**Kick-off: folding frame for a 10 litre spraying quadcopter**

Spraying contractors who fly their own fleets, and mend them in their own yards, want a bare four-rotor airframe with a tank. They fit the motors, propellers, pump, battery and flight controller themselves. Plan for 400 frames a year.

The wheelbase is 1300 mm. The contractors' motor pods clamp round 30 mm tube and carry the rotor's axis 75 mm beyond its end. Take-off mass is 25 kg, including 10 litres of liquid and a 4.2 kg battery of 125 x 180 mm, 90 mm high. The frame with its empty tank may weigh 4.8 kg. Each rotor pulls 61 N in hover and 123 N at most. The frame must survive a 2 g landing that comes down nose first.

For the van it folds into a 700 mm square, 550 mm high, with the motors off. One person does this without tools. An opened arm must lock by itself and without play, and stay locked when its end is pushed sideways with 50 N.

Everything under the tank, hose fitting included, stays 50 mm clear of flat ground. The pump is held by four M4 screws at 42 x 45 mm and draws through 12 mm hose. The battery gives 44.4 V, 72 A to the motors in hover and 207 A in all for seconds, shared among four motor controllers, the pump and the flight controller. The flight controller is 40 x 85 mm, 28 mm high, and must be sheltered from direct spray. The whole frame is wetted with spray liquid and hosed down every day.

A bent arm must come off in the yard with the tank and landing gear left in place.

We are a small machine shop. We do not work carbon fibre. Our plastic moulds are shared between our airframes, and none has an unscrewing core.

**Design reasoning**

**What the loads come to**

Full thrust is 123 N at 650 mm from the centre. A nose-first landing at 2 g puts 25 x 9.81 x 2 = 490 N on the front of the landing gear, or 245 N a side. A 50 N push at a tube's end tries to fold the arm. These three cases size nearly everything.

**Why the arms fold, and which way**

With pods that reach 75 mm past the tube, opposite tube ends lie 1150 mm apart. Fixed arms would need a square of 1150/√2 = 813 mm plus the tube's width, so they must fold.

Folding down is the obvious choice, and thrust would then press the joint shut. But the weight of arm and motor, and every hard landing, would pull on the latch, and a released arm would drop and need a hand under it until it locks. Folding sideways about an upright pin leaves weight and thrust to solid lugs, and the latch only stops swinging. All four arms fold the same way round. At 135 degrees the plan is 628 mm square.

**Tubes and their roots**

The pods fix the outside at 30 mm. Carbon tube would be stiffer for its mass, but we cannot work it. The inner tube is 7075 with a 1 mm wall, held between two plates by two split clamps 58 mm apart. Bending peaks at the outer clamp's edge: 123 N x 488 mm = 60 N m, over 639 mm³, is 94 MPa. The tube has no hole there; its locating screw sits at the inner clamp. The outer tube is 6061 with a 0.8 mm wall and sees 62 MPa at its socket (32.3 N m over 522 mm³).

The plates are 1.5 mm 7075, 37 mm apart, routed from sheet. Two milled shear webs stop them sliding on each other when the rotors pull unequally.

**A hinge without play**

The halves are milled from 7075, since 1600 pairs a year justify no forging die. A 6 mm hardened pin runs in a knuckle 18 mm high. Full thrust bends the joint with 123 N x 310 mm = 38.1 N m. With no help from the latch, the knuckle's edge bears 6 x 38,100/(6 x 18²) = 118 MPa.

A threaded sleeve over the joint would lock firmly, but not by itself. A plain spring pin would, but 0.1 mm of play at 35 mm from the pivot becomes 0.9 mm at the rotor. So the plunger's nose tapers by 7 degrees and wedges against a leaning hole in the moving half. The blocks meet only on a pad beyond the latch, so the wedge draws pad and pivot tight together. A ramp lifts the plunger as the arm comes straight. The spring, at 0.74 N/mm, gives 4.2 N shut and 8 N pulled back. A further 1 mm of travel takes up 1 x tan 7° = 0.12 mm of running clearance and wear together.

The 50 N push loads the plunger with 50 x 235/35 = 336 N, of which the taper turns 41 N into a push outward. Friction on the plunger's two sides must hold that, with a coefficient of at least 41/(2 x 336) = 0.06, which good grease may not leave us. An arm that folds in flight drops 25 kg, so the nose ends in a straight-sided tip, 4.3 mm thick, in a straight 4.4 mm hole that overlaps the leaning one. It enters only if the holes of both halves line up within 0.05 mm. A knob that stands over 2 mm off its sleeve, instead of about 1 mm, shows that the tip has stayed out, and such an arm must not fly. If the taper slips, the arm gives 0.05 mm at the latch and then bears on the tip's side, which turns none of the load outward. The leaning hole leaves that side a wall 2.6 mm wide on average, so the 336 N press on 1.2 x 2.6 mm, with 108 MPa. The rotor moves 0.5 mm before the tip holds, or 1.5 mm once the 0.12 mm of wear is used up.

Motor leads pass through a window beside the pivot, its edges chamfered where they bend.

**Tank, battery and legs share one space**

A battery on top of the canopy would bring the height to 480 + 90 = 570 mm, over the limit. It lies instead in a bay sunk into the tank's top. The bay's flat floor is about 140 x 200 mm, with 115 mm of height under the belly. A strap between two anchors holds it.

Upright legs from the plates would run through the tank, so they splay by 21 degrees and pass outside it. Collars on the legs carry the tank on four M6 bolts with metal bushes, because polyethylene creeps under a bolt.

In the nose-first landing, the load acts 196 mm ahead of the middle and the legs stand 134 mm apart. The front leg takes 245 x 263/134 = 481 N. At the socket's mouth that bends it with 481 N x 133 mm = 64 N m. A 20 x 0.8 mm tube sees 288 MPa. 6061 yields at about 276 MPa, so the legs are 7075. The 16 x 1 mm skid sees 173 MPa beside its tee (28.8 N m over 166 mm³). Foam sleeves keep the metal feet 6.5 mm off the ground.

**Plastics within our moulds' limits**

Canopy and belly are injection moulded in ASA, which stands sunlight, in moulds shared between airframes. The walls are 1.8 mm with 3 degrees of draft. Rubber grommets close the gaps round the arms. The tank is rotationally moulded in HDPE, 2.4 mm thick, with inserts melted into blind bosses afterwards, including the pump's four. Loose jaws in the mould form the threads on both necks. The filler cap's inside thread would need an unscrewing core, so the cap is moulded plain and threaded on the lathe. The drain cap is turned from acetal.

**Power and leads**

One heavy-copper board, varnished against spray, has four motor sockets and two fused ones; only the bare board is in the model yet. Two 8 AWG leads run to plugs rated at 250 A peak. They leave through grommets fitted from inside, so a pull seats the flanges. The flight controller sits on an insulating tray above the board. The battery's strap, hose elbow, grommets, valve and fasteners are bought, and so is the strap for the van, which is not drawn.

**Building and mending it**

Saddles, webs and leg spacers go on the bottom plate, and the top plate comes down with the upper clamps hung on it. Complete arms slide in and are pegged. Board and tray drop through the top plate's 132 mm opening. Then come the bridge, belly, landing gear, tank and canopy. The shells' screws have a dry nylon patch, because liquid thread-locker cracks ASA.

To change an arm, take off the canopy, unplug the motor, remove the peg screw, slacken four clamp screws and pull.

**Check against the brief**

- Wheelbase and pods: met, 1300 mm on 30 mm tube.
- Tank: estimated at 10.2 litres to the neck, but 1% more shrinkage takes 3% of that and leaves 9.9. It must be drawn for 10.4 litres; to be tested by filling.
- Frame mass: estimated at 3.7 to 4.25 kg against 4.8; to be weighed.
- Full thrust: the tubes' 94 and 62 MPa lie far below yield, about 500 in 7075 and 276 in 6061. The pins see 497 MPa (38.1 N m/25.3 mm x 7 mm, over 21.2 mm³), and hardened 420 steel yields above 1000. Fatigue at the clamps is still to be worked out. The weak spot is the top plate at a leg spacer. With the frame tied down and one arm alone at full thrust, I estimate yield at 153 N, only 1.24 times the load. Flight structure may not yield at full load, nor break at 1.5 times that, or 185 N; both are to be tested. 7075 breaks at about 1.14 times its yield stress, which would be 174 N if yielding didn't first spread the load; if the top plate breaks below 185 N, it must be thickened.
- Nose-first landing: legs at 288 MPa and skids at 173 MPa hold in 7075 (500 MPa); the sockets' joint to the plates, with 481 N x 149 mm = 72 N m on two M4 bolts, is to be worked out, then tested.
- Folded size: met, 628 mm square and about 480 mm high. Nothing latches the folded arms, so each frame comes with a 2.7 m hook-and-loop strap to go round all four in the van, which takes 4 x 628 mm = 2.51 m at most.
- Folding by hand and self-locking: met in geometry, but the tip's 0.05 mm isn't assured: the halves' tolerances must be worked out, or their latch holes reamed in pairs; the ramp's friction is to be tested dry and dirty.
- Play and the 50 N push: the push is met, since the tip's straight side holds its 336 N without friction. Freedom from play under that push is not assured: it depends on the taper's friction, and a slip lets the rotor move 0.5 mm, or 1.5 mm when worn. To be tested greased and worn; if it slips, the taper must come down to 4 degrees, which needs only tan 4°/2 = 0.035.
- Ground clearance: met, 61 mm under the hose elbow.
- Pump and hose: met, four M4 inserts at 42 x 45 mm and a 12 mm tail.
- Battery: met; 125 x 180 mm fits the bay's floor, and 25 mm stays free above it.
- Current: the plugs cover 207 A; heating of board and leads is to be tested.
- Flight controller: room met, 48 x 96 mm with 33 mm of headroom; shelter from spray not shown until the belly is sealed.
- Spray and hosing: the belly stays open round every leg socket, by 2 mm at the sides and more outboard. Drain holes and a varnished board don't cure that: each socket needs a rubber seal, not drawn so far; to be tested. The skids are bare 7075 and must be anodised.
- Arm change: met, from above with only the canopy off.
- Stiffness: the aluminium arms flex more than carbon ones of equal mass would. That is the price of our shop's limit. Resonance with the buyers' rotors must be checked by calculation.

design.py (build123d, millimetres) builds the pieces and their assembly, and ends with product, the parts list, where each made piece names the folder of its shop programs. Its other words: bodies: what moves as one, the first standing still; joins: how the copies of a body hold; joints: a tree, each at 0 in the pose drawn; after: joints that move first; holds_by: the pair that keeps a setting, or hand, or load; stops: copies that meet at the end of a range; springs: their two ends; cables: drawn only; order: each copy with the way it comes from, and how far; show: about six seconds of the product at work; comes_out: pulls right out; carries: the load of its use; yearly: how many are made in a year; spec: the ratings, loads, sizes and flows of such a product; tools: tool points with their payload. Part 1 of 2:

FILE: design.py
"""Folding four-arm spraying drone frame: 1300 mm wheelbase, 10 litre tank, sold without drives."""
import functools
import math

from build123d import *


# ---------------------------------------------------------------- layout
ARM_ANGLES = (225, 315, 45, 135)  # the first two carry the red hinges
HINGE_R, TIP_R, ROTOR_R = 335, 575, 650
FOLD_RANGES = (166.4, 166, 166.4, 166)  # the tube lands on the body
TUBE_D, INNER_WALL, OUTER_WALL = 30, 1, 0.8
SEAT_PLAY = 0.15  # of a clamp's bore before it is drawn shut; drawn tube runs up to 0.1 over
SKID_PLAY = 0.05  # less, so that a tee closes on its skid before the leg props its slit
M3_CLEAR, M4_CLEAR, PEG_HOLE = 3.4, 4.5, 3.1  # the last takes an M3 screw's tip, which locates a tube
M3_CORE, M4_CORE = 2.5, 3.3
LEAD_IN, EDGE, TUBE_EDGE = 0.4, 0.3, 0.25  # chamfers

# ---------------------------------------------------------------- landing gear
SKID_X, SKID_D, SKID_WALL, SKID_LEN = 274, 16, 1, 516
FOAM_D, FOAM_LEN, FOAM_PITCH, FOAM_GRIP = 36, 100, 196, 0.6
END_CAP_D, END_CAP_LEN, END_CAP_FLOOR = 20, 14, 2
LEG_D, LEG_WALL, LEG_LEN, LEG_Y, SPLAY = 20, 0.8, 381, 67, 21
TEE_D, TEE_TOP, TEE_FLOOR = 23, 38, 16
TEE_CROSS_Z, TEE_PINCH_Z, TEE_SEAT_X = 28, 12, 8.5
SOCKET_D, SOCKET_FLOOR, SOCKET_MOUTH = 25, 18, 43  # depths along the leg, below the bottom plate
SOCKET_HEEL, SOCKET_HEEL_DEPTH, SOCKET_HEEL_R = 19, 11, 6
SOCKET_LUG_CUT = (19.5, 14)  # outboard of and below the leg's top, where the lug clears the belly shell
SOCKET_BOLTS, SOCKET_TAP, SOCKET_DRILL = (-11, 7), 11, 12.5
SOCKET_PINCH, SOCKET_BLEND = (29, 38), 7.5
COLLAR_AT, COLLAR_D, COLLAR_H, COLLAR_PINCH = 247, 25, 16, (-4, 4)
COLLAR_ARM, COLLAR_ARM_W, COLLAR_REACH, COLLAR_DROP = 50, 12, 38, 18
LEG_LUG, LEG_LUG_HALF, LEG_PINCH_X = 19, 5, 15.5
LUG_BLEND, SLIT, SLIT_SAW_D, SPOT_D = 5.5, 1, 40, 6.2
SOCKET_SLIT = 1.5  # in the sockets of legs and hinges, whose lugs must not meet before a thin tube is gripped
SOCKET_SLIT_END = 30  # where the saw's centre stops
LEG_SAW_X = LEG_D / 2 - 2 + SLIT_SAW_D / 2

SIN, COS = math.sin(math.radians(SPLAY)), math.cos(math.radians(SPLAY))
SKID_Z = FOAM_D / 2
LEG_SPAN = TEE_FLOOR + LEG_LEN + SOCKET_FLOOR
LEG_TOP_X, DECK_Z = SKID_X - LEG_SPAN * SIN, SKID_Z + LEG_SPAN * COS
MOUNT_X, TANK_Z = SKID_X - COLLAR_AT * SIN - COLLAR_REACH, SKID_Z + COLLAR_AT * COS - COLLAR_DROP

# ---------------------------------------------------------------- centre frame
PLATE_T, PLATE_GAP = 1.5, 37
PLATE_X, PLATE_Y, PLATE_CORNER_R, PLATE_ROUND = 138, 132, 165, 6
ACCESS_D, LEAD_WINDOW_D, BRIDGE_W = 132, 48, 16
SHEAR_X, SHEAR_T, SHEAR_PITCH, SHEAR_RIB, SHEAR_SKIN = 76, 6, 35, 7, 1.2
LIGHTENERS, FLOOR_LIGHTENERS, LIGHTENER_D = ((0, 102), (0, -102)), ((106, 22), (106, -22), (-106, 22), (-106, -22), (0, 54), (0, -54)), 36
CLAMP_R, CLAMP_T, CLAMP_W, CLAMP_BOLT_Y, CLAMP_SPLIT = (100, 158), 7, 46, 19, 0.8
HANGER_Y, HANGER_TAP, HANGER_DRILL = 11, 5.4, 6.3  # the screw that keeps an upper half on the top plate
TUBE_ROOT_R, ROOT_BUSH_LEN, ROOT_BUSH_WALL, ROOT_BUSH_HOLE = 92, 5, 1.5, 11
POST_D, POST_AT, POST_TAP, POST_DRILL = 6, (42, 118), 9, 11
CANOPY_POST_D, CANOPY_POST_LEN, LIMITER_D = 7, 5.5, 4.6
SPACER_D, SPACER_BORE, PILOT_D, PILOT_LEN, PILOT_HOLE, PILOT_DEPTH = 10, 4.2, 5.5, 3.5, 5.6, 2.5
BOARD_W, BOARD_T, BOARD_CHAMFER, BOARD_HOLES, BOARD_HOLE_D = 120, 1.6, 48, (32, 14), 3.2
STANDOFF_H, BOARD_SPACER_H, BRIDGE_RISE = 8, 10, 18
STANDOFF_FLATS, STANDOFF_STUD, STANDOFF_TAP = 5.5, 6, 5.5
TRAY, TRAY_EARS, TRAY_T, TRAY_ROUND = (48, 96), (74, 38), 2, 4
LEAD_D, LEAD_CORE_D, LEAD_HOLE_D, LEAD_GROOVE, LEAD_LIP, LEAD_AT = 6.5, 4.5, 13, 2, 1.5, ((10, 10), (-10, -10))  # red, black
LEAD_EXITS, PUMP_EXIT = ((104, -93), (104, -112)), (-104, -93)  # in the belly, beside the battery's bay
ARM_Z = DECK_Z + PLATE_T + PLATE_GAP / 2
BOARD_Z = DECK_Z + PLATE_T + STANDOFF_H
TRAY_Z = BOARD_Z + BOARD_T + BOARD_SPACER_H
ROOF_Z = DECK_Z + 2 * PLATE_T + PLATE_GAP
BRIDGE_Z = ROOF_Z + BRIDGE_RISE
BRIDGE_TOP = BRIDGE_Z + PLATE_T

# ---------------------------------------------------------------- hinge: x along the arm from the joint face, y toward the pivot
HALF_LEN, BLOCK_T, BLOCK_H, BLOCK_END, BLOCK_EDGE_R = 52, 10, 33, -31, 1
BARREL_D, FLARE_R, SEAT_FLOOR = 33.5, 4, 13
HINGE_LUG, HINGE_LUG_HALF, HINGE_LUG_LEN, PINCH_Y, PINCH_X = 23, 5.5, 21, 19.3, (35.5, 46.5)
CROSS_X, SLIT_END_X, SLIT_SAW_Y, RELIEF_X, RELIEF_D = 30, 36.5, 30, 22.5, 2.5
PIVOT, PIVOT_D, KNUCKLE_R, KNUCKLE_H, FORK_GAP, FORK_FLOOR = (5, 25), 6, 5, 18, 19.1, 19.5
STEP_Y, STEP_ROUND, STEP_BLEND, WEB_Y = 15, 3, 3.5, 20
PAD_Y, FACE_RELIEF = -15, 0.2  # the halves meet only beyond the latch, which so draws pad and pivot tight
WINDOW_R, WINDOW_Y, WINDOW_CORNER, WINDOW_CHAMFER, WINDOW_ARC = 13.5, 2, 3.2, 1, 55  # way for the motor leads
NOTCH_Y, NOTCH_H = -14, 14.4
TONGUE_Y, TONGUE_H, TONGUE_HOLE, RAMP_TOE, RAMP_CREST, RAMP_R = -11.6, 9.2, 5, (-19, 1.5), -8.2, 60  # the ramp lifts at 27 to 35 deg
HOLLOW_Y, HOLLOW_W, HOLLOW_H, HOLLOW_DEPTH = -22.5, 11, 27, 7
PIN_HEAD_D, PIN_HEAD_H, PIN_PLAY, PIN_KEY, PIN_KEY_DEPTH, PIN_PILOT = 7.7, 2.5, 0.03, 3, 2, (3.1, 2.5)
PIN_SHANK, PIN_THREAD_D, PIN_THREAD, PIN_RELIEF, PIN_SEAT_D, PIN_SEAT_DEPTH = 30.8, 5, 8.5, (3.8, 1.5), 8, 1.5
WASHER_T = 0.5
LATCH_X, LATCH_TRAVEL, GROOVE_END = -5, 5.2, -22
KEEPER_Y, KEEPER_SEAT_D, KEEPER_SEAT_Z, KEEPER_HOLE = -18, 4.8, 12.9, 2.6  # the screw tightens on its head, its tip 0.4 short of the plunger
SLEEVE_D, SLEEVE_BORE, SLEEVE_FROM, SLEEVE_LEN, SLEEVE_FLOOR, SLEEVE_HOLE = 7, 5, -15, 24, 2, 3
SLEEVE_SEAT_D, SLEEVE_PLAY = 8, 0.03  # within the block
PLUNGER_TIP, PLUNGER_LEN, PLUNGER_PLAY, PLUNGER_WAY = -8.2, 16, 0.04, 5.2
NOSE_LEN, NOSE_TAPER, NOSE_ROUND, WEAR_RESERVE = 4.5, 7, 0.6, 1  # the taper locks itself, and can follow wear until the knob meets the sleeve
TIP_LEN, TIP_HOLE = 1.8, 4.4  # the nose's straight end, in its own hole in the tongue, holds the arm if the taper slips
STEM_D, STEM_PLAY, STEM_THREAD_D, STEM_PITCH, STEM_THREAD, STEM_RELIEF = 3.5, 0.05, 2.5, 0.45, 3, (1.9, 1.3)
KNOB_D, KNOB_HEAD, KNOB_LEN, KNOB_CHAMFER, KNOB_TAP, KNOB_DRILL = 9.5, 5, 7, 0.8, 5, 5.7
SPRING_D, SPRING_WIRE, SPRING_COILS, SPRING_FREE = 4.7, 0.5, 10, 18.5
SLEEVE_END = SLEEVE_FROM - SLEEVE_LEN
SPRING_FITTED = PLUNGER_TIP - PLUNGER_LEN - SLEEVE_END - SLEEVE_FLOOR
STEM_SHOULDER, STEM_GUIDE = PLUNGER_LEN + SPRING_FITTED - LATCH_TRAVEL, PLUNGER_TIP - SLEEVE_END + WEAR_RESERVE
PLUNGER_END, PLUNGER_D = STEM_GUIDE + STEM_RELIEF[1] + STEM_THREAD, SLEEVE_BORE - PLUNGER_PLAY
TIP_D = PLUNGER_D - 2 * (NOSE_LEN - TIP_LEN) * math.tan(math.radians(NOSE_TAPER))

# ---------------------------------------------------------------- shells: z from the seam, which lies on the arms' axes
SHELL_WALL, SHELL_DRAFT, END_Y, PANEL_W = 1.8, 3, 144, 170
SHOULDER, SHOULDER_ROUNDS, SHOULDER_BOWS = ((59, 138), (75, 154), (97, 154), (143, 108)), (12, 14, 16, 22), (65, 145.5)
PANEL_TOP, PANEL_CROWN, SHOULDER_TOP, SHOULDER_CROWN = 49, 480, 59.5, 460
BELLY_H, BELLY_STEP, BILGE_X, BILGE_ANGLE, BILGE_R = 50, 1.5, 90, 24, 40
SHOULDER_EDGE_R, PANEL_EDGE_R, SHELL_BLEND = 7, 4, 2
LIP_H, LIP_T, LIP_PLAY = 3, 0.8, 0.2
ARM_HOLE_D, GROMMET_D, GROMMET_LIP, GROMMET_GROOVE, GROMMET_GRIP, GROMMET_BARB = 36, 42, 2.5, 3, 0.4, 1.2
ARROW, ARROW_DEPTH = ((0, 20), (-32, -35), (0, -12), (32, -35)), 0.6  # tells the heading
DIMPLE_D, DIMPLE_DEPTH, CANOPY_BOSS_D, CANOPY_HOLE = 7.5, 1.4, 12, 4.8
LAMP_HOLE_D, LAMP_HOLE_Z = 7, -32
COLUMN_D, LEG_NOTCH_X, LEG_NOTCH_W, LEG_NOTCH_R, WEEP_D, WEEP_X = 7.6, 109, 29, 6, 4, 75
CORNER_R = sum(SHOULDER[-1]) / math.sqrt(2)
LIMITER_H = ARM_Z + PANEL_TOP - DIMPLE_DEPTH - BRIDGE_TOP - CANOPY_POST_LEN

# ---------------------------------------------------------------- tank: z from the faces that bear on the collars
# A facet is a point on it, the compass angle of its outward normal, and that normal's rise.
TANK_WALL, TANK_ROUND, TANK_BLEND, TANK_X, TANK_TOP, TANK_BOTTOM = 2.4, 12, 5, 168, 66, -117
FRONT, CHIN = ((0, -179, -38), -90, 16), ((0, -179, -38), -90, -43.5)
TANK_FACETS = (
    ((0, 0, TANK_TOP), 0, 90), ((0, -152, 49), -90, 70), FRONT, CHIN, ((0, 0, TANK_BOTTOM), 0, -90),
    ((TANK_X, 0, 5), 0, 1), ((TANK_X, 0, 27), 0, 28), ((TANK_X, 0, -11), 0, -46), ((TANK_X, -124, 5), -44, 3),
    ((TANK_X, 96, 5), 44, 2), ((0, 158, 5), 90, 2), ((0, -14, TANK_BOTTOM), 90, -53),
)
SNOUT_TOP, SNOUT_ROUND = 58, 8
SNOUT_FACETS = (((0, 0, SNOUT_TOP), 0, 90), ((46, 235, 50), 14, 2), ((46, 243, 50), 50, 2), ((0, 264, 50), 90, 2), ((0, 264, 36), 90, -70), ((0, 120, 0), -90, 0))
APRON, APRON_ROUND, APRON_BLEND = (((0, -157, 39), 90, -80), ((94, -108, 53), 48, -35), ((0, -60, 0), 90, 0)), 8, 10
BAY_FLOOR, BAY_X, BAY_DRAFT, BAY_ROUND, BAY_BLEND = 30, 77, 30, 10, 8  # the battery lies on this floor
BAY_END, BAY_CORNER, GROOVE_REAR = 96, 16, 72
SCALLOP_R, CHEEK, CHEEK_R = 9, (44, -142), 25  # on the floor: the bay's front corners are scalloped out, round a cheek on each side of the notch
GROOVES, GROOVE_R, GROOVE_DEPTH = ((-40, -84), (0, -99), (40, -84)), 11, 7  # x, and the centre of the front end
VENT_MARK, VENT_MARK_D, VENT_MARK_DEPTH = (104, 18), 6, 0.7  # on the front facet: x, and distance up from the chin
NOTCH_FLOOR, NOTCH_DEPTH, NOTCH_DRAFT, NOTCH_ROUND, NOTCH_CORNER, NOTCH_INSERT_Y = 23, 31, 42, 24, 13, -142
NOTCH_SIDE = ((25, -126), (19, -150), (29, -180))  # an arc on its floor
POCKET_R, POCKET_DRAFT, LEDGE_T = 16, 3, 18
BUSH_D, BUSH_WALL, BUSH_SLOT = 10, 1.8, (13.6, 11.6)  # the tank's bolts tighten on these bushes; the slots take 1% of shrinkage either way
CHANNEL_HALF, CHANNEL_DEPTH, CHANNEL_FROM, PUMP_INSERTS = 32, 4, 20, (21, (37, 82))  # x, and distances down the chin
INSERT_D, INSERT_LEN, INSERT_HOLE = 5, 6, 8  # an M4 heat-set insert at the size of its hole, without the knurl that melts in
MELT_FILLET = 2  # the melt gathers in the inside corners round pins and slots
FILLER_Y, NECK_D, NECK_H, NECK_ROUND, NECK_BLEND, NECK_BORE = 219, 64, 42, 3, 1.5, 46
NECK_PITCH, THREAD_DEPTH, THREAD_FLANK, THREAD_PLAY, BEAD_CREST, BEAD_TURNS, BEAD_DOWN = 5, 1.8, 30, 0.6, 0.8, 2, 6
CAP_D, CAP_TOP, CAP_H, CAP_ROUND, CAP_DRAFT, CAP_RIBS, CAP_RIB_D = 73, 3, 22, 3, 0.6, 24, 1.6
CAP_GROOVE, CAP_RELIEF, CAP_CHAMFER = 1.4, 7, 2
VENT_D, VENT_R, VALVE_STEM, VALVE_D = 2, 4, 3, 13
GASKET_T, GASKET_SQUEEZE, GASKET_D, GASKET_BORE = 3, 0.4, 67.5, 52
STRAINER_RIM, STRAINER_D, STRAINER_H, STRAINER_WALL = 51, 45.4, 36, 1.2
OUTLET_Y, SPIGOT_D, SPIGOT_H, SPIGOT_ROUND, SPIGOT_BORE = -36, 32, 22, 1.5, 20  # threaded outside like the filler
OUTLET_D, OUTLET_FLOOR, OUTLET_BOSS_D, OUTLET_BOSS_H, OUTLET_GASKET_D, OUTLET_GASKET_BORE = 42, 3.5, 24, 9, 36.5, 18
ELBOW_THREAD_D, ELBOW_PITCH, ELBOW_THREAD = 16, 1.5, 10  # M16 x 1.5 taper to DIN 158, sealed with PTFE tape
ELBOW_FLATS, ELBOW_HEXAGON, ELBOW_D, ELBOW_BORE, ELBOW_DROP, ELBOW_REACH = 17, 4, 14, 10, 21, 28
BARB_D, BARB_RIDGE, BARB_PITCH, BARB_BORE = 12, 13.4, 5, 8
ANCHOR_X, ANCHOR_HOLES, ANCHOR_W, ANCHOR_H, ANCHOR_GAP = 120, 23, 10, 5, (33, 2.5)
ANCHOR_SLOT = 6  # takes up the scatter of the tank's shrinkage
STRAP_W, STRAP_T, STRAP_RETURN, STRAP_TAIL = 30, 1.5, 50, (-8, 20)
PLUG_D, PLUG_LEN = 12, 30
# Place and heading of each lead: under the bottom plate (z from it), then hanging loose to its plug.
LEAD_RUNS = ((((25, -5, -11), (1, -1, 0)), ((80, -88, -6), (1, -0.4, 0))), (((5, -25, -11), (1, -1, 0)), ((80, -109, -6), (1, -0.2, 0))))
LEAD_WAYS = ((((126, -92, 342), (2, 0, -3)), ((158, -92, 300), (3, -0.3, -3))), (((125, -110, 342), (2, 0.3, -3)), ((157, -108, 300), (3, -0.6, -3))))
NECK_TOP, SPIGOT_END = SNOUT_TOP + NECK_H, TANK_BOTTOM - SPIGOT_H
CAP_BORE, OUTLET_BORE = NECK_D + 2 * THREAD_PLAY, SPIGOT_D + 2 * THREAD_PLAY
GASKET_SET, CAP_SPREAD = GASKET_T - GASKET_SQUEEZE, CAP_H * math.tan(math.radians(CAP_DRAFT))

BLANK = 700  # a cube that holds any body cut from facets
ON_BASE = (Align.CENTER, Align.CENTER, Align.MIN)
HANGING = (Align.CENTER, Align.CENTER, Align.MAX)
SIDES = (1, -1)
FLIP, ALONG_X, ALONG_Y, AGAINST_Y = Rot(180, 0, 0), Rot(0, 90, 0), Rot(-90, 0, 0), Rot(90, 0, 0)


def turned(*outline):
    """A solid of revolution about z, from (radius, z) corners."""
    with BuildPart() as part:
        with BuildSketch(Plane.XZ):
            with BuildLine():
                Polyline(*outline, close=True)
            make_face()
        revolve(axis=Axis.Z)
    return part.part


def drilled(d, depth):
    """A blind hole from z = 0 downward, with the drill's point."""
    return turned((0, 0), (d / 2, 0), (d / 2, -depth), (0, -depth - 0.3 * d))


def tapped(d, core, thread, depth):
    return turned((0, 0), (d / 2, 0), (d / 2, -thread), (core / 2, -thread), (core / 2, -depth), (0, -depth - 0.3 * core))


def seat(d, depth):
    """A flat-bottomed bore from z = 0 downward, with its lead-in."""
    return turned((0, 0), (d / 2 + LEAD_IN, 0), (d / 2, -LEAD_IN), (d / 2, -depth), (0, -depth))


def ring(outer, bore, height):
    with BuildPart() as part:
        with BuildSketch():
            Circle(outer / 2)
            Circle(bore / 2, mode=Mode.SUBTRACT)
        extrude(amount=height)
    return part.part


def lug_outline(d, reach, half, blend=LUG_BLEND):
    """A clamp ring seen along its tube, with the pinch lug toward +x."""
    with BuildSketch() as outline:
        Circle(d / 2)
        Rectangle(reach, 2 * half, align=(Align.MIN, Align.CENTER))
        fillet([v for v in outline.vertices() if abs(abs(v.Y) - half) < 0.01 and v.X < d / 2], blend)
    return outline.sketch


def pinch_hole(half):
    """Along z through a lug: spot face, clearance above the slit, M3 below it."""
    return turned((0, half + 10), (SPOT_D / 2, half + 10), (SPOT_D / 2, half), (M3_CLEAR / 2, half), (M3_CLEAR / 2, 0), (1.5, 0), (1.5, -half - 10), (0, -half - 10))


# ================================================================ hinge
def window_outline():
    with BuildSketch() as window:
        Circle(WINDOW_R)
        split(bisect_by=Plane.YZ.offset(WINDOW_Y))
        fillet([v for v in window.vertices() if abs(v.X - WINDOW_Y) < 0.01], WINDOW_CORNER)
    return window.sketch


def window_chamfer():
    """Eases the edge that the motor leads bend over as the arm folds; the joint face is x = 0, the metal lies toward +x."""
    r, size = WINDOW_R - WINDOW_CHAMFER, 2 * WINDOW_CHAMFER
    with BuildPart() as cutter:
        with BuildSketch(Plane.XY.rotated((-WINDOW_ARC, 0, 0))):
            Polygon((0, r), (size, r), (0, r + size), align=None)
        revolve(axis=Axis.X, revolution_arc=2 * WINDOW_ARC)
        with Locations(*[Rot(side * WINDOW_ARC, 0, 0) * Pos(0, r) * ALONG_X for side in SIDES]):
            Cone(size, 0, size, align=ON_BASE)
    return cutter.part


def notch_outline():
    with BuildSketch() as notch:
        RectangleRounded(-2 * NOTCH_Y, NOTCH_H, WINDOW_CORNER)
        split(bisect_by=Plane.YZ.offset(WINDOW_Y + WINDOW_CORNER), keep=Keep.BOTTOM)
    return notch.sketch


def tongue_outline():
    """Its ramp lifts the plunger as the arm comes straight."""
    with BuildSketch() as outline:
        with BuildLine():
            Polyline(RAMP_TOE, (RAMP_TOE[0], WINDOW_Y), (0, WINDOW_Y), (0, TONGUE_Y), (RAMP_CREST, TONGUE_Y))
            RadiusArc((RAMP_CREST, TONGUE_Y), RAMP_TOE, RAMP_R)
        make_face()
    return outline.sketch


# The tongue's hole leans by the nose's taper, so that its inboard wall lies along the nose, which wedges the joint shut.
LOCK_HOLE = Pos(LATCH_X - TIP_D / 2, PLUNGER_TIP - TIP_LEN) * Rot(0, 0, -NOSE_TAPER) * Pos(TONGUE_HOLE / 2, -NOSE_LEN) * ALONG_Y


def hollow_outline():
    with BuildSketch() as hollow:
        with Locations((HOLLOW_Y, 0)):
            RectangleRounded(HOLLOW_W, HOLLOW_H, WINDOW_CORNER)
    return hollow.sketch


@functools.cache
def hinge_barrel():
    """The slit tube socket of either half, from the back of its block toward +x."""
    r = BARREL_D / 2
    with BuildPart() as barrel:
        with BuildSketch():
            with Locations((BLOCK_T, 0)):
                Rectangle(FLARE_R, r + FLARE_R, align=(Align.MIN, Align.MIN))
            with Locations((BLOCK_T + FLARE_R, r + FLARE_R)):
                Circle(FLARE_R, mode=Mode.SUBTRACT)
        revolve(axis=Axis.X)
        split(bisect_by=Plane.XZ)
        with BuildSketch(Plane.YZ.offset(BLOCK_T)):
            Circle(r)
        extrude(amount=FLARE_R)
        Box(2 * HALF_LEN, 2 * HALF_LEN, BLOCK_H, mode=Mode.INTERSECT)
        with BuildSketch(Plane.YZ.offset(BLOCK_T + FLARE_R)):
            Circle(r)
        extrude(amount=HALF_LEN - BLOCK_T - FLARE_R)
        with BuildSketch(Plane.YZ.offset(HALF_LEN)):
            add(lug_outline(BARREL_D, HINGE_LUG, HINGE_LUG_HALF))
        extrude(amount=-HINGE_LUG_LEN)
        with Locations(Plane.YZ.offset(HALF_LEN)):
            add(seat(TUBE_D + SEAT_PLAY, HALF_LEN - SEAT_FLOOR), mode=Mode.SUBTRACT)
        with BuildSketch():
            with Locations((HALF_LEN, SLIT_SAW_Y)):
                SlotCenterToCenter(2 * (HALF_LEN - SLIT_END_X), SLIT_SAW_D)
        extrude(amount=SOCKET_SLIT / 2, both=True, mode=Mode.SUBTRACT)
        with Locations(Plane.ZX):
            with Locations((0, RELIEF_X)):
                Cylinder(RELIEF_D / 2, BARREL_D, align=ON_BASE, mode=Mode.SUBTRACT)
        with Locations(*[(x, PINCH_Y) for x in PINCH_X]):
            add(pinch_hole(HINGE_LUG_HALF), mode=Mode.SUBTRACT)
        with Locations((CROSS_X, 0)):
            Cylinder(M3_CLEAR / 2, 2 * BARREL_D, mode=Mode.SUBTRACT)
    return barrel.part


def fixed_block_outline():
    """Seen along the arm: full height at the latch, stepped down to the knuckle."""
    top, neck, end = BLOCK_H / 2, KNUCKLE_H / 2, PIVOT[1] + KNUCKLE_R
    with BuildSketch() as outline:
        corners = [(BLOCK_END, -top), (STEP_Y, -top), (STEP_Y, -neck), (end, -neck)]
        Polygon(*corners, *[(y, -z) for y, z in reversed(corners)], align=None)
        for (y, z), r in zip(corners, (BLOCK_EDGE_R, STEP_ROUND, STEP_BLEND)):
            fillet([v for v in outline.vertices() if abs(v.X - y) + abs(abs(v.Y) + z) < 0.01], r)
    return outline.sketch


def fixed_block_plan():
    (px, py), r = PIVOT, KNUCKLE_R
    slope = math.atan2(py - WEB_Y, px + BLOCK_T) + math.asin(r / math.hypot(py - WEB_Y, px + BLOCK_T))
    touch = (px - r * math.sin(slope), py + r * math.cos(slope))
    with BuildSketch() as plan:
        with BuildLine():
            Polyline(touch, (-BLOCK_T, WEB_Y), (-BLOCK_T, BLOCK_END), (0, BLOCK_END), (0, PAD_Y), (-FACE_RELIEF, PAD_Y), (-FACE_RELIEF, py - r), (px, py - r))
            ThreePointArc((px, py - r), (px + r, py), touch)
        make_face()
    return plan.sketch


def make_fixed_half():
    with BuildPart() as half:
        with BuildSketch(Plane.YZ):
            add(fixed_block_outline())
        extrude(amount=BLOCK_T, both=True)
        with BuildSketch():
            add(fixed_block_plan())
        extrude(amount=BLOCK_H, both=True, mode=Mode.INTERSECT)
        mirror(hinge_barrel(), Plane.YZ)
        with BuildSketch(Plane.YZ):
            add(window_outline())
            add(notch_outline())
        extrude(amount=-SEAT_FLOOR, mode=Mode.SUBTRACT)
        with Locations(Pos(-FACE_RELIEF, 0) * Rot(0, 180, 0)):
            add(window_chamfer(), mode=Mode.SUBTRACT)
        with Locations(PIVOT):
            Hole(PIVOT_D / 2)
        with Locations(Plane((LATCH_X, BLOCK_END, 0), x_dir=(1, 0, 0), z_dir=(0, 1, 0))):
            Cylinder(SLEEVE_SEAT_D / 2, SLEEVE_FROM - BLOCK_END, align=ON_BASE, mode=Mode.SUBTRACT)
            Cylinder(PLUNGER_WAY / 2, TONGUE_Y - BLOCK_END, align=ON_BASE, mode=Mode.SUBTRACT)
            Box(BLOCK_T, SLEEVE_D, GROOVE_END - BLOCK_END, align=(Align.MAX, Align.CENTER, Align.MIN), mode=Mode.SUBTRACT)
        with Locations((LATCH_X, KEEPER_Y, BLOCK_H / 2)):
            CounterBoreHole(1.25, KEEPER_SEAT_D / 2, BLOCK_H / 2 - KEEPER_SEAT_Z, BLOCK_H / 2)
    return half.part


def moving_block_outline():
    with BuildSketch() as outline:
        with Locations((BLOCK_END, 0)):
            Rectangle(PIVOT[1] + KNUCKLE_R - BLOCK_END, BLOCK_H, align=(Align.MIN, Align.CENTER))
        fillet(outline.vertices().group_by(Axis.X)[0], BLOCK_EDGE_R)
    return outline.sketch


def make_moving_half():
    with BuildPart() as half:
        with BuildSketch(Plane.YZ):
            add(moving_block_outline())
        extrude(amount=BLOCK_T)
        with BuildSketch():
            with Locations(PIVOT):
                Circle(KNUCKLE_R)
                Rectangle(BLOCK_T, PIVOT[1] - BLOCK_END, align=(Align.CENTER, Align.MAX))
        extrude(amount=BLOCK_H, both=True, mode=Mode.INTERSECT)
        with Locations((PIVOT[0], FORK_FLOOR)):
            Box(2 * BLOCK_T, 2 * BLOCK_T, FORK_GAP, align=(Align.CENTER, Align.MIN, Align.CENTER), mode=Mode.SUBTRACT)
        add(hinge_barrel())
        with BuildSketch(Plane.YZ):
            add(window_outline())
        extrude(amount=SEAT_FLOOR, mode=Mode.SUBTRACT)
        with BuildSketch(Plane.YZ):
            add(hollow_outline())
        extrude(amount=HOLLOW_DEPTH, mode=Mode.SUBTRACT)
        add(window_chamfer(), mode=Mode.SUBTRACT)
        extrude(tongue_outline(), amount=TONGUE_H / 2, both=True)
        with Locations(LOCK_HOLE):
            Cylinder(TONGUE_HOLE / 2, NOSE_LEN - TONGUE_Y + WINDOW_Y, align=ON_BASE, mode=Mode.SUBTRACT)
        with Locations(Pos(LATCH_X, 0) * ALONG_Y):
            Cylinder(TIP_HOLE / 2, BLOCK_H, mode=Mode.SUBTRACT)
        with Locations((*PIVOT, BLOCK_H / 2)):
            CounterBoreHole(PIVOT_D / 2, PIN_SEAT_D / 2, PIN_SEAT_DEPTH)
    return half.part


def make_pivot_pin():
    """A shoulder bolt; z = 0 under its head."""
    r, head, (relief_d, relief) = (PIVOT_D - PIN_PLAY) / 2, PIN_HEAD_D / 2, PIN_RELIEF
    tip, thread = -PIN_SHANK - PIN_THREAD, PIN_THREAD_D / 2
    with BuildPart() as pin:
        add(turned((0, PIN_HEAD_H), (head - LEAD_IN, PIN_HEAD_H), (head, PIN_HEAD_H - LEAD_IN), (head, 0), (r, 0), (r, EDGE - PIN_SHANK), (r - EDGE, -PIN_SHANK),
                   (relief_d / 2, -PIN_SHANK), (relief_d / 2, -PIN_SHANK - relief), (thread, -PIN_SHANK - relief), (thread, tip + 0.5), (thread - 0.5, tip), (0, tip)))
        with BuildSketch(Plane.XY.offset(PIN_HEAD_H)):
            RegularPolygon(PIN_KEY / 2, 6, major_radius=False)
        extrude(amount=-PIN_KEY_DEPTH, mode=Mode.SUBTRACT)
        with Locations((0, 0, PIN_HEAD_H)):
            add(drilled(*PIN_PILOT), mode=Mode.SUBTRACT)
    return pin.part


def make_latch_sleeve():
    """z runs from the open end toward the knob; the bore guides the plunger's body, the floor its stem."""
    seat_r, r, step = (SLEEVE_SEAT_D - SLEEVE_PLAY) / 2, SLEEVE_D / 2, SLEEVE_FROM - BLOCK_END
    with BuildPart() as sleeve:
        add(turned((0, 0), (seat_r - EDGE, 0), (seat_r, EDGE), (seat_r, step), (r, step), (r, SLEEVE_LEN - EDGE), (r - EDGE, SLEEVE_LEN), (0, SLEEVE_LEN)))
        Cylinder(SLEEVE_BORE / 2, SLEEVE_LEN - SLEEVE_FLOOR, align=ON_BASE, mode=Mode.SUBTRACT)
        Hole(SLEEVE_HOLE / 2)
        with Locations(Pos(0, 0, SLEEVE_FROM - KEEPER_Y) * ALONG_Y):
            Cylinder(KEEPER_HOLE / 2, SLEEVE_SEAT_D, align=ON_BASE, mode=Mode.SUBTRACT)
    return sleeve.part


def make_plunger():
    """z runs from the nose toward the knob; the stem's shoulder ends the stroke on the sleeve's floor."""
    r, guide, thread, (relief_d, relief) = PLUNGER_D / 2, (SLEEVE_HOLE - STEM_PLAY) / 2, STEM_THREAD_D / 2, STEM_RELIEF
    with BuildPart() as plunger:
        add(turned((0, 0), (TIP_D / 2, 0), (TIP_D / 2, TIP_LEN), (r, NOSE_LEN), (r, PLUNGER_LEN), (STEM_D / 2, PLUNGER_LEN), (STEM_D / 2, STEM_SHOULDER), (guide, STEM_SHOULDER), (guide, STEM_GUIDE),
                   (relief_d / 2, STEM_GUIDE), (relief_d / 2, STEM_GUIDE + relief), (thread, STEM_GUIDE + relief), (thread, PLUNGER_END - EDGE), (thread - EDGE, PLUNGER_END), (0, PLUNGER_END)))
        fillet(plunger.edges().sort_by(Axis.Z)[0], NOSE_ROUND)
    return plunger.part


def make_knob():
    neck, head, c = SLEEVE_D / 2, KNOB_D / 2, KNOB_CHAMFER
    with BuildPart() as knob:
        add(turned((0, 0), (neck - EDGE, 0), (neck, EDGE), (neck, KNOB_LEN - KNOB_HEAD), (head - c, KNOB_LEN - KNOB_HEAD), (head, KNOB_LEN - KNOB_HEAD + c), (head, KNOB_LEN - c), (head - c, KNOB_LEN), (0, KNOB_LEN)))
        add(tapped(STEM_THREAD_D, STEM_THREAD_D - STEM_PITCH, KNOB_TAP, KNOB_DRILL), rotation=(180, 0, 0), mode=Mode.SUBTRACT)
    return knob.part


def make_latch_spring():
    return ring(SPRING_D, SPRING_D - 2 * SPRING_WIRE, SPRING_FITTED)


# ================================================================ tubes
INNER_LEN, OUTER_LEN = HINGE_R - SEAT_FLOOR - TUBE_ROOT_R, TIP_R - HINGE_R - SEAT_FLOOR
INNER_HOLES, INNER_PEG = (HINGE_R - CROSS_X - TUBE_ROOT_R,), (CLAMP_R[0] - TUBE_ROOT_R, 0)  # no hole at the outer clamp, where the arm bends most
OUTER_HOLES = (CROSS_X - SEAT_FLOOR,)
LEG_HOLES, LEG_PEG = (TEE_CROSS_Z - TEE_FLOOR,), (COLLAR_AT - TEE_FLOOR, -90)  # the peg lies on the neutral axis of a landing's bending


def peg_place(x, turn):
    """On a tube's axis, z toward the hole for a locating screw."""
    return Pos(x, 0) * Rot(turn, 0, 0)


def tube(d, wall, length, holes=(), peg=None):
    """Along x from 0, with upright cross holes."""
    with BuildPart() as part:
        with BuildSketch(Plane.YZ):
            Circle(d / 2)
            Circle(d / 2 - wall, mode=Mode.SUBTRACT)
        extrude(amount=length)
        for x in holes:
            with Locations((x, 0)):
                Hole(M3_CLEAR / 2)
        if peg:
            with Locations(peg_place(*peg)):
                Cylinder(PEG_HOLE / 2, d, align=ON_BASE, mode=Mode.SUBTRACT)
    return part.part


def make_inner_tube():
    return tube(TUBE_D, INNER_WALL, INNER_LEN, INNER_HOLES, INNER_PEG)


def make_outer_tube():
    """Its free end takes a motor pod for 30 mm tube, and lies open to the hand."""
    with BuildPart() as outer:
        add(tube(TUBE_D, OUTER_WALL, OUTER_LEN, OUTER_HOLES))
        chamfer(outer.edges().group_by(Axis.X)[-1], TUBE_EDGE)
    return outer.part


def make_leg():
    return tube(LEG_D, LEG_WALL, LEG_LEN, LEG_HOLES, LEG_PEG)


def make_skid():
    return tube(SKID_D, SKID_WALL, SKID_LEN)


def make_foam_sleeve():
    return tube(FOAM_D, (FOAM_D - SKID_D + FOAM_GRIP) / 2, FOAM_LEN)


# ================================================================ centre frame
def four(x, y):
    return [(x, y), (-x, y), (-x, -y), (x, -y)]


def on_arms(*spots):
    """Places given along and across an arm, for all four arms."""
    return [tuple(Vector(r, across).rotate(Axis.Z, angle))[:2] for angle in ARM_ANGLES for r, across in spots]


CLAMP_BOLTS = on_arms(*[(r, side * CLAMP_BOLT_Y) for r in CLAMP_R for side in SIDES])
HANGERS, ARM_PEGS = on_arms(*[(r, HANGER_Y) for r in CLAMP_R]), on_arms((CLAMP_R[0], 0))
LEG_BOLTS = [spot for x in SOCKET_BOLTS for spot in four(LEG_TOP_X + x, LEG_Y)]
POSTS, BOARD_BOLTS = four(*POST_AT), four(*BOARD_HOLES)
WEB_MIDDLES, WEB_ENDS = [(side * SHEAR_X, 0) for side in SIDES], four(SHEAR_X, SHEAR_PITCH)


def plate_holes(top):
    """Places by diameter. Board and tray lift out through the top plate's opening; the battery's plugs pass the bottom plate's."""
    screws = [*CLAMP_BOLTS, *POSTS, *WEB_MIDDLES, *WEB_ENDS]
    if top:
        return {M3_CLEAR: screws + HANGERS + ARM_PEGS, M4_CLEAR: LEG_BOLTS, LIGHTENER_D: LIGHTENERS, ACCESS_D: [(0, 0)]}
    return {M3_CLEAR: screws + BOARD_BOLTS, PILOT_HOLE: LEG_BOLTS, LIGHTENER_D: LIGHTENERS + FLOOR_LIGHTENERS, LEAD_WINDOW_D: [(0, 0)]}


def plate_outline():
    with BuildSketch() as plate:
        Rectangle(2 * PLATE_X, 2 * PLATE_Y)
        Rectangle(2 * PLATE_CORNER_R, 2 * PLATE_CORNER_R, rotation=45, mode=Mode.INTERSECT)
        fillet(plate.vertices(), PLATE_ROUND)
    return plate.sketch


def routed(outline, holes, thickness=PLATE_T):
    with BuildPart() as plate:
        extrude(outline, amount=thickness, dir=(0, 0, 1))
        for d, spots in holes.items():
            with Locations(*spots):
                Hole(d / 2)
    return plate.part


def make_top_plate():
    return routed(plate_outline(), plate_holes(True))


def make_bottom_plate():
    return routed(plate_outline(), plate_holes(False))


BRIDGE_HOLES = {M3_CLEAR: [*WEB_MIDDLES, (0, 0)]}


def bridge_outline():
    with BuildSketch() as bridge:
        SlotCenterToCenter(2 * SHEAR_X, BRIDGE_W)
    return bridge.sketch


def make_bridge():
    """Carries the canopy's post across the opening, 35 above the tray."""
    return routed(bridge_outline(), BRIDGE_HOLES)


def tray_outline():
    with BuildSketch() as tray:
        Rectangle(*TRAY)
        Rectangle(*TRAY_EARS)
        fillet(tray.vertices(), TRAY_ROUND)
    return tray.sketch


def make_tray():
    """The buyer sticks his flight controller on it with damping tape; its screws stand aside on the ears."""
    return routed(tray_outline(), {M3_CLEAR: BOARD_BOLTS}, TRAY_T)


def clamp_outline():
    """One half, seen along the tube; the tube's axis is the origin."""
    with BuildSketch() as outline:
        with Locations((0, CLAMP_SPLIT / 2)):
            Rectangle(CLAMP_W, (PLATE_GAP - CLAMP_SPLIT) / 2, align=(Align.CENTER, Align.MIN))
        Circle(TUBE_D / 2, mode=Mode.SUBTRACT)
        chamfer([v for v in outline.vertices() if v.Y < 1], LEAD_IN)
    return outline.sketch


def clamp_half(hole):
    with BuildPart() as clamp:
        with BuildSketch(Plane.YZ):
            add(clamp_outline())
        extrude(amount=CLAMP_T / 2, both=True)
        with GridLocations(0, 2 * CLAMP_BOLT_Y, 1, 2):
            Hole(hole / 2)
    return clamp.part


def make_root_saddle():
    """The lower half, tapped M3 through: the bottom plate is screwed to it from below, the clamp from above."""
    return clamp_half(3)


def make_root_clamp():
    """The upper half. On the inner ones, a screw in the crown pegs the tube, and ends flush with its bore."""
    with BuildPart() as clamp:
        add(clamp_half(M3_CLEAR))
        Hole(1.5)
        with Locations((0, HANGER_Y, PLATE_GAP / 2)):
            add(tapped(3, M3_CORE, HANGER_TAP, HANGER_DRILL), mode=Mode.SUBTRACT)
    return clamp.part


def shear_web_outline():
    with BuildSketch() as outline:
        Rectangle(2 * SHEAR_PITCH + SHEAR_RIB, PLATE_GAP)
    return outline.sketch


def make_shear_web():
    """Keeps the plates from sliding on each other when the front and rear rotors pull unequally."""
    with BuildPart() as web:
        with BuildSketch(Plane.YZ):
            add(shear_web_outline())
        extrude(amount=SHEAR_T / 2, both=True)
        with Locations((SHEAR_SKIN, 0)):
            with GridLocations(0, SHEAR_PITCH, 1, 2):
                Box(SHEAR_T, SHEAR_PITCH - SHEAR_RIB, PLATE_GAP, mode=Mode.SUBTRACT)
        with Locations(Pos(0, 0, PLATE_GAP / 2), Rot(180, 0, 0) * Pos(0, 0, PLATE_GAP / 2)):
            with GridLocations(0, SHEAR_PITCH, 1, 3):
                add(tapped(3, M3_CORE, POST_TAP, POST_DRILL), mode=Mode.SUBTRACT)
    return web.part


def make_post():
    with BuildPart() as post:
        Cylinder(POST_D / 2, PLATE_GAP, align=ON_BASE)
        chamfer(post.edges().filter_by(GeomType.CIRCLE), EDGE)
        with Locations(Pos(0, 0, PLATE_GAP), FLIP):
            add(tapped(3, M3_CORE, POST_TAP, POST_DRILL), mode=Mode.SUBTRACT)
    return post.part


def make_canopy_post():
    """Tapped M3 through. Its spigot passes the canopy, so that the screw tightens on steel."""
    r, spigot, top = CANOPY_POST_D / 2, LIMITER_D / 2, CANOPY_POST_LEN + LIMITER_H
    return turned((1.5, 0), (r, 0), (r, CANOPY_POST_LEN), (spigot, CANOPY_POST_LEN), (spigot, top - EDGE), (spigot - EDGE, top), (1.5, top))


def make_leg_spacer():
    """Its pilot stands in the bottom plate, and below that locates the leg socket; its wide shoulder bears the leg's bending in a landing."""
    r, pilot, bore = SPACER_D / 2, PILOT_D / 2, SPACER_BORE / 2
    return turned((bore, -PILOT_LEN), (pilot - EDGE, -PILOT_LEN), (pilot, EDGE - PILOT_LEN), (pilot, 0), (r, 0), (r, PLATE_GAP - EDGE), (r - EDGE, PLATE_GAP), (bore, PLATE_GAP))


def make_power_board():
    with BuildPart() as board:
        with BuildSketch() as outline:
            Rectangle(BOARD_W, BOARD_W)
            chamfer(outline.vertices(), BOARD_CHAMFER)
            with Locations(*BOARD_BOLTS):
                Circle(BOARD_HOLE_D / 2, mode=Mode.SUBTRACT)
            with Locations(*LEAD_AT):
                Circle(LEAD_CORE_D / 2, mode=Mode.SUBTRACT)
        extrude(amount=BOARD_T)
    return board.part


# ================================================================ landing gear: z up the leg, x outboard
LEVEL = Rot(0, SPLAY, 0)  # the frame's own axes, seen from a leg


def socket_outline():
    return lug_outline(SOCKET_D, LEG_LUG, LEG_LUG_HALF, SOCKET_BLEND)


def heel_outline():
    with BuildSketch() as heel:
        Rectangle(SOCKET_HEEL, SOCKET_D, align=(Align.MAX, Align.CENTER))
        fillet(heel.vertices().group_by(Axis.X)[0], SOCKET_HEEL_R)
        add(socket_outline())
    return heel.sketch


def make_leg_socket():
    """The origin lies on the leg's axis, in the face that bears on the bottom plate."""
    with BuildPart() as socket:
        with BuildSketch():
            add(socket_outline())
        extrude(amount=-SOCKET_MOUTH)
        with BuildSketch():
            add(heel_outline())
        extrude(amount=SOCKET_HEEL_DEPTH, both=True)
        split(bisect_by=Plane(LEVEL), keep=Keep.BOTTOM)
        with Locations(LEVEL * Pos(SOCKET_LUG_CUT[0], 0, -SOCKET_LUG_CUT[1])):
            Box(SOCKET_D, SOCKET_D, SOCKET_D, align=(Align.MIN, Align.CENTER, Align.MIN), mode=Mode.SUBTRACT)
        with Locations(Pos(0, 0, -SOCKET_MOUTH) * Rot(180, 0, 0)):
            add(seat(LEG_D + SEAT_PLAY, SOCKET_MOUTH - SOCKET_FLOOR), mode=Mode.SUBTRACT)
        with BuildSketch(Plane.XZ):
            with Locations((LEG_SAW_X, -SOCKET_MOUTH)):
                SlotCenterToCenter(2 * (SOCKET_MOUTH - SOCKET_SLIT_END), SLIT_SAW_D, rotation=90)
        extrude(amount=SOCKET_SLIT / 2, both=True, mode=Mode.SUBTRACT)
        with Locations(*[Plane.XZ.location * Pos(LEG_PINCH_X, -depth) for depth in SOCKET_PINCH]):
            add(pinch_hole(LEG_LUG_HALF), mode=Mode.SUBTRACT)
        with Locations(*[LEVEL * Pos(x, 0) for x in SOCKET_BOLTS]):
            add(tapped(4, M4_CORE, SOCKET_TAP, SOCKET_DRILL), mode=Mode.SUBTRACT)
            Cylinder(PILOT_HOLE / 2, PILOT_DEPTH, align=HANGING, mode=Mode.SUBTRACT)
    return socket.part


def collar_outline():
    with BuildSketch() as outline:
        Rectangle(COLLAR_ARM, COLLAR_ARM_W, align=(Align.MAX, Align.CENTER))
        fillet(outline.vertices().group_by(Axis.X)[0], 4)
        add(lug_outline(COLLAR_D, LEG_LUG, LEG_LUG_HALF))
        fillet([v for v in outline.vertices() if abs(abs(v.Y) - COLLAR_ARM_W / 2) < 0.01 and -COLLAR_D / 2 < v.X < 0], LUG_BLEND)
    return outline.sketch


def make_tank_collar():
    """Its arm reaches into a pocket of the tank, which hangs under the level pad."""
    with BuildPart() as collar:
        with BuildSketch():
            add(collar_outline())
        extrude(amount=COLLAR_H / 2, both=True)
        split(bisect_by=Plane(LEVEL).offset(-COLLAR_DROP))
        with Locations(Pos(0, 0, COLLAR_H / 2), Rot(180, 0, 0) * Pos(0, 0, COLLAR_H / 2)):
            add(seat(LEG_D + SEAT_PLAY, COLLAR_H / 2), mode=Mode.SUBTRACT)
        Box(2 * LEG_LUG, SLIT, COLLAR_H, align=(Align.MIN, Align.CENTER, Align.CENTER), mode=Mode.SUBTRACT)
        with Locations(*[Plane.XZ.location * Pos(LEG_PINCH_X, z) for z in COLLAR_PINCH]):
            add(pinch_hole(LEG_LUG_HALF), mode=Mode.SUBTRACT)
        with Locations(LEVEL * Pos(-COLLAR_REACH, 0)):
            Hole(3)
        with Locations(AGAINST_Y):  # a screw's tip in the leg sets the collar's height and direction
            Cylinder(1.5, COLLAR_D, align=ON_BASE, mode=Mode.SUBTRACT)
    return collar.part


def make_skid_tee():
    """Slit from the skid upward, so that its two screws pinch skid and leg. The ball foot, about the origin on the skid's axis, stays clear of the ground."""
    r = TEE_D / 2
    with BuildPart() as tee:
        with BuildSketch(Plane.XZ):
            with BuildLine():
                Polyline((r, 0), (r, TEE_TOP - LEAD_IN), (r - LEAD_IN, TEE_TOP), (0, TEE_TOP), (0, -r))
                RadiusArc((r, 0), (0, -r), r)
            make_face()
        revolve(axis=Axis.Z)
        with Locations((0, 0, TEE_TOP)):
            add(seat(LEG_D + SEAT_PLAY, TEE_TOP - TEE_FLOOR), mode=Mode.SUBTRACT)
        with BuildSketch(Plane.XZ):
            Circle((SKID_D + SKID_PLAY) / 2)
            Rectangle(SLIT, TEE_TOP, align=(Align.CENTER, Align.MIN))
        extrude(amount=TEE_D, both=True, mode=Mode.SUBTRACT)
        with Locations(Plane.YZ.location * Pos(0, TEE_PINCH_Z)):
            add(pinch_hole(TEE_SEAT_X), mode=Mode.SUBTRACT)
        with Locations(Plane.YZ.location * Pos(0, TEE_CROSS_Z)):
            Hole(M3_CLEAR / 2)
    return tee.part


# ================================================================ shells
def shoulder_plan(inset, belly=False):
    """Both long sides bow outward; on the belly the inner one is straight."""
    with BuildSketch() as plan:
        with BuildLine():
            for side in SIDES:
                Polyline(*[(x, side * y) for x, y in SHOULDER])
            for (x, y), bow in zip((SHOULDER[0], SHOULDER[-1]), SHOULDER_BOWS):
                Line((x, y), (x, -y)) if belly and x < PANEL_W / 2 else ThreePointArc((x, y), (bow, 0), (x, -y))
        make_face()
        for (x, y), r in zip(SHOULDER, SHOULDER_ROUNDS):
            fillet([v for v in plan.vertices() if abs(v.X - x) + abs(abs(v.Y) - y) < 0.01], r)
        if inset:
            offset(amount=-inset)
    return plan.sketch


def seam_plan(inset):
    with BuildSketch() as plan:
        add(shoulder_plan(inset))
        mirror(about=Plane.YZ)
        Rectangle(PANEL_W, 2 * (END_Y - inset))
    return plan.sketch

@functools.cache
def shell_body(inset, belly):
    """Canopy or belly as one solid, standing on its seam: a middle panel between two shoulders."""
    with BuildPart() as shoulder:
        extrude(shoulder_plan(inset, belly), amount=BELLY_H - inset if belly else SHOULDER_TOP, dir=(0, 0, 1))
        draft(shoulder.faces().filter_by(Plane.XY, reverse=True), Plane.XY, SHELL_DRAFT)
        if belly:
            split(bisect_by=Plane(Pos(BILGE_X, 0, BELLY_H) * Rot(0, BILGE_ANGLE, 0)).offset(-inset), keep=Keep.BOTTOM)
            fillet(shoulder.edges().filter_by(Axis.Y).sort_by(Axis.X)[-1], BILGE_R - inset)
        else:
            with Locations((0, 0, SHOULDER_TOP - SHOULDER_CROWN)):
                Sphere(SHOULDER_CROWN - inset, rotation=(0, 90, 0), mode=Mode.INTERSECT)
        fillet(shoulder.edges().filter_by(lambda e: min(v.Z for v in e.vertices()) > 1) - shoulder.edges().filter_by(Axis.Y).filter_by_position(Axis.X, SHOULDER_BOWS[0], BLANK), SHOULDER_EDGE_R - inset)
    with BuildPart() as panel:
        with BuildSketch():
            Rectangle(PANEL_W, 2 * (END_Y - inset))
        extrude(amount=BELLY_H - BELLY_STEP - inset if belly else SHOULDER_TOP, taper=SHELL_DRAFT)
        if not belly:
            with Locations((0, 0, PANEL_TOP - PANEL_CROWN)):
                Sphere(PANEL_CROWN - inset, rotation=(0, 90, 0), mode=Mode.INTERSECT)
        fillet([e for e in panel.edges() if abs(e.center().X) < 1 and e.center().Z > 1], PANEL_EDGE_R - inset)
    parts = (panel.part, shoulder.part, shoulder.part.mirror(Plane.YZ))
    with BuildPart() as body:
        add(parts)
        fillet([e for e in new_edges(*parts, combined=body.part) if e.center().Z > 1], SHELL_BLEND + inset)
    return body.part


def arm_holes():
    with BuildPart() as holes:
        for angle in ARM_ANGLES:
            with Locations(Rot(0, 0, angle) * Pos(CORNER_R, 0)):
                Cylinder(ARM_HOLE_D / 2, 4 * GROMMET_GROOVE, rotation=(0, 90, 0))
    return holes.part


@functools.cache
def canopy_outside():
    with BuildPart() as relief:
        with BuildSketch():
            Polygon(*ARROW, align=None)
        extrude(amount=SHOULDER_TOP)
        with Locations((0, 0, PANEL_TOP - PANEL_CROWN)):
            Sphere(PANEL_CROWN - ARROW_DEPTH, rotation=(0, 90, 0), mode=Mode.SUBTRACT)
    with BuildPart() as outside:
        add(shell_body(0, False))
        add(relief.part, mode=Mode.SUBTRACT)
        with Locations((0, 0, PANEL_TOP - DIMPLE_DEPTH)):
            Cone(DIMPLE_D / 2, DIMPLE_D / 2 + 0.5, 2 * DIMPLE_DEPTH, align=ON_BASE, mode=Mode.SUBTRACT)
    return outside.part


@functools.cache
def canopy_room():
    with BuildPart() as room:
        add(shell_body(SHELL_WALL, False))
        extrude(seam_plan(SHELL_WALL - LIP_T - LIP_PLAY), amount=LIP_H + 2 * LIP_PLAY, dir=(0, 0, 1))
        with Locations((0, 0, BRIDGE_TOP + CANOPY_POST_LEN - ARM_Z)):
            Cone(CANOPY_BOSS_D / 2, CANOPY_BOSS_D / 2 + 1, 2 * SHELL_WALL, align=ON_BASE, mode=Mode.SUBTRACT)
    return room.part


def make_canopy():
    with BuildPart() as canopy:
        add(canopy_outside())
        add(canopy_room(), mode=Mode.SUBTRACT)
        add(arm_holes(), mode=Mode.SUBTRACT)
        Cylinder(CANOPY_HOLE / 2, SHOULDER_TOP, align=ON_BASE, mode=Mode.SUBTRACT)
    return canopy.part


def belly_columns(grow):
    """The four screw wells that carry the belly shell up to the bottom plate; the shell lies seam down here."""
    depth = ARM_Z - DECK_Z + SHELL_WALL - grow
    with BuildPart() as columns:
        with Locations(*[(x, y, depth) for x, y in POSTS]):
            Cone(COLUMN_D / 2 + grow, COLUMN_D / 2 + grow + 0.8, BELLY_H - depth, align=ON_BASE)
    return columns.part


def belly_openings():
    """Notches for the leg sockets, holes for the screws, and two that let wash water out."""
    with BuildPart() as openings:
        with BuildSketch(Plane.XY.offset(ARM_Z - DECK_Z - 1)):
            with Locations(*four(LEG_NOTCH_X + LEG_NOTCH_W, LEG_Y)):
                RectangleRounded(2 * LEG_NOTCH_W, LEG_NOTCH_W, LEG_NOTCH_R)
            with Locations(*POSTS):
                Circle(M3_CLEAR / 2)
            with GridLocations(2 * WEEP_X, 0, 2, 1):
                Circle(WEEP_D / 2)
        extrude(amount=BELLY_H)
    return openings.part


@functools.cache
def belly_outside():
    with BuildPart() as outside:
        add(shell_body(0, True))
        add(belly_columns(0), mode=Mode.SUBTRACT)
        add(belly_openings(), mode=Mode.SUBTRACT)
    return outside.part


@functools.cache
def belly_room():
    with BuildPart() as room:
        add(shell_body(SHELL_WALL, True))
        add(belly_columns(SHELL_WALL), mode=Mode.SUBTRACT)
    return room.part


def belly_lip():
    with BuildPart() as lip:
        with BuildSketch():
            add(seam_plan(SHELL_WALL - LIP_T))
            add(seam_plan(SHELL_WALL), mode=Mode.SUBTRACT)
        extrude(amount=-LIP_H)
    return lip.part


def on_bilge(x, y):
    """A place on the belly's sloping underside, from the middle of the seam, with z outward."""
    depth = BELLY_H - (abs(x) - BILGE_X) * math.tan(math.radians(BILGE_ANGLE))
    return Pos(x, y, -depth) * Rot(0, 180 - math.copysign(BILGE_ANGLE, x), 0)


def make_belly_shell():
    """Drawn seam down, as it is moulded. The leads' holes are wide enough for their plugs."""
    with BuildPart() as belly:
        add(belly_outside())
        add(belly_room(), mode=Mode.SUBTRACT)
        add(belly_lip())
        add(arm_holes(), mode=Mode.SUBTRACT)
        Cylinder(WEEP_D / 2, BELLY_H, align=ON_BASE, mode=Mode.SUBTRACT)
        with Locations(*[FLIP * on_bilge(*spot) for spot in (*LEAD_EXITS, PUMP_EXIT)]):
            Cylinder(LEAD_HOLE_D / 2, 4 * SHELL_WALL, mode=Mode.SUBTRACT)
        with Locations((0, END_Y, -LAMP_HOLE_Z)):
            Cylinder(LAMP_HOLE_D / 2, 8 * SHELL_WALL, rotation=(90, 0, 0), mode=Mode.SUBTRACT)
    return belly.part


# ================================================================ tank
def toward(turn, rise):
    turn, rise = math.radians(turn), math.radians(rise)
    return Vector(math.cos(rise) * math.cos(turn), math.cos(rise) * math.sin(turn), math.sin(rise))


def faceted(facets, radius, grow=0):
    """The rounded solid behind the facets; those off the middle stand on both sides."""
    with BuildPart() as core:
        Box(BLANK, BLANK, BLANK)
        for (x, y, z), turn, rise in facets:
            for side in SIDES if x else (1,):
                normal = toward(turn if side > 0 else 180 - turn, rise)
                split(bisect_by=Plane(Vector(side * x, y, z) + normal * grow, z_dir=normal), keep=Keep.BOTTOM)
        fillet(core.edges().filter_by(lambda edge: max(abs(c) for c in edge.center()) < BLANK / 2 - 1), radius + grow)
    return core.part


def on_facet(point, turn, rise):
    return Plane(Vector(point), x_dir=(1, 0, 0), z_dir=toward(turn, rise)).location


def pump_seat():
    return on_facet(*CHIN) * Pos(0, 0, -CHANNEL_DEPTH)


def bay_plan():
    cheek, reach, across = Vector(CHEEK), CHEEK_R + SCALLOP_R, BAY_X - SCALLOP_R - CHEEK[0]
    scallop = cheek + Vector(across, math.sqrt(reach ** 2 - across ** 2))
    with BuildSketch() as plan:
        with BuildLine():
            wall = FilletPolyline((0, BAY_END), (BAY_X, BAY_END), (BAY_X, scallop.Y), radius=BAY_CORNER)
            hollow = TangentArc(wall @ 1, cheek + (scallop - cheek) * CHEEK_R / reach, tangent=(0, -1))
            bulge = TangentArc(hollow @ 1, cheek - Vector(CHEEK_R, 0), tangent=hollow % 1)
            TangentArc(bulge @ 1, (0, cheek.Y - (bulge @ 1).X), tangent=bulge % 1)
            mirror(about=Plane.YZ)
        make_face()
    return plan.sketch


def front_notch_plan():
    """Narrowest between the cheeks, and open to the front."""
    with BuildSketch() as plan:
        with BuildLine():
            for side in SIDES:
                ThreePointArc(*[(side * x, y) for x, y in NOTCH_SIDE])
            for x, y in (NOTCH_SIDE[0], NOTCH_SIDE[-1]):
                Line((-x, y), (x, y))
        make_face()
        fillet(plan.vertices(), NOTCH_CORNER)
    return plan.sketch


def basin(plan, floor, depth, lean, radius, grow):
    """A hollow with this plan on its floor, and walls that lean outward and are rounded into it."""
    base = Plane.XY.offset(floor - grow)
    with BuildPart() as hollow:
        with BuildSketch(base):
            add(plan)
            if grow:
                offset(amount=grow * math.tan(math.radians(45 - lean / 2)))
        extrude(amount=depth, dir=(0, 0, 1))
        draft(hollow.faces().filter_by(Plane.XY, reverse=True), base, -lean)
        fillet(hollow.edges().group_by(Axis.Z)[0], radius + grow)
    return hollow.part


def bay_grooves(grow):
    """Round-bottomed, with ball ends; they stiffen the floor under the battery."""
    z = BAY_FLOOR - GROOVE_DEPTH + GROOVE_R
    with BuildPart() as grooves:
        for x, front in GROOVES:
            with BuildSketch(Plane.XY.offset(z)):
                with Locations((x, (front + GROOVE_REAR) / 2)):
                    SlotCenterToCenter(GROOVE_REAR - front, 2 * (GROOVE_R + grow), rotation=90)
                split(bisect_by=Plane.YZ.offset(x))
            revolve(axis=Axis((x, 0, z), (0, 1, 0)))
    return grooves.part


def tank_recesses(grow):
    """Apron, front notch, battery bay and its grooves, the pump channel and the eight mounting pockets, each with the radius of its rim."""
    yield faceted(APRON, APRON_ROUND, grow), APRON_BLEND
    yield basin(front_notch_plan(), NOTCH_FLOOR, NOTCH_DEPTH, NOTCH_DRAFT, NOTCH_ROUND, grow), APRON_BLEND
    yield basin(bay_plan(), BAY_FLOOR, TANK_TOP - BAY_FLOOR + 1, BAY_DRAFT, BAY_ROUND, grow), BAY_BLEND
    yield bay_grooves(grow), BAY_BLEND
    yield pump_seat() * faceted((((0, 0, 0), 0, -90), ((CHANNEL_HALF, 0, 0), 0, -50), ((0, -CHANNEL_FROM, 0), 90, -60)), 8, grow), TANK_BLEND
    with BuildPart() as pocket:
        with BuildSketch(Plane.XY.offset(-grow)):
            SlotCenterToCenter(2 * POCKET_R, 2 * (POCKET_R + grow))
        extrude(amount=2 * TANK_TOP)
        draft(pocket.faces().filter_by(Plane.XY, reverse=True), Plane.XY, -POCKET_DRAFT)
        fillet(pocket.edges().group_by(Axis.Z)[0], TANK_BLEND + grow)
    for place in (Location(), Pos(0, 0, -LEDGE_T) * Rot(180, 0, 0)):
        yield Part([Pos(spot) * place * pocket.solid() for spot in four(MOUNT_X + POCKET_R, LEG_Y)]), TANK_BLEND
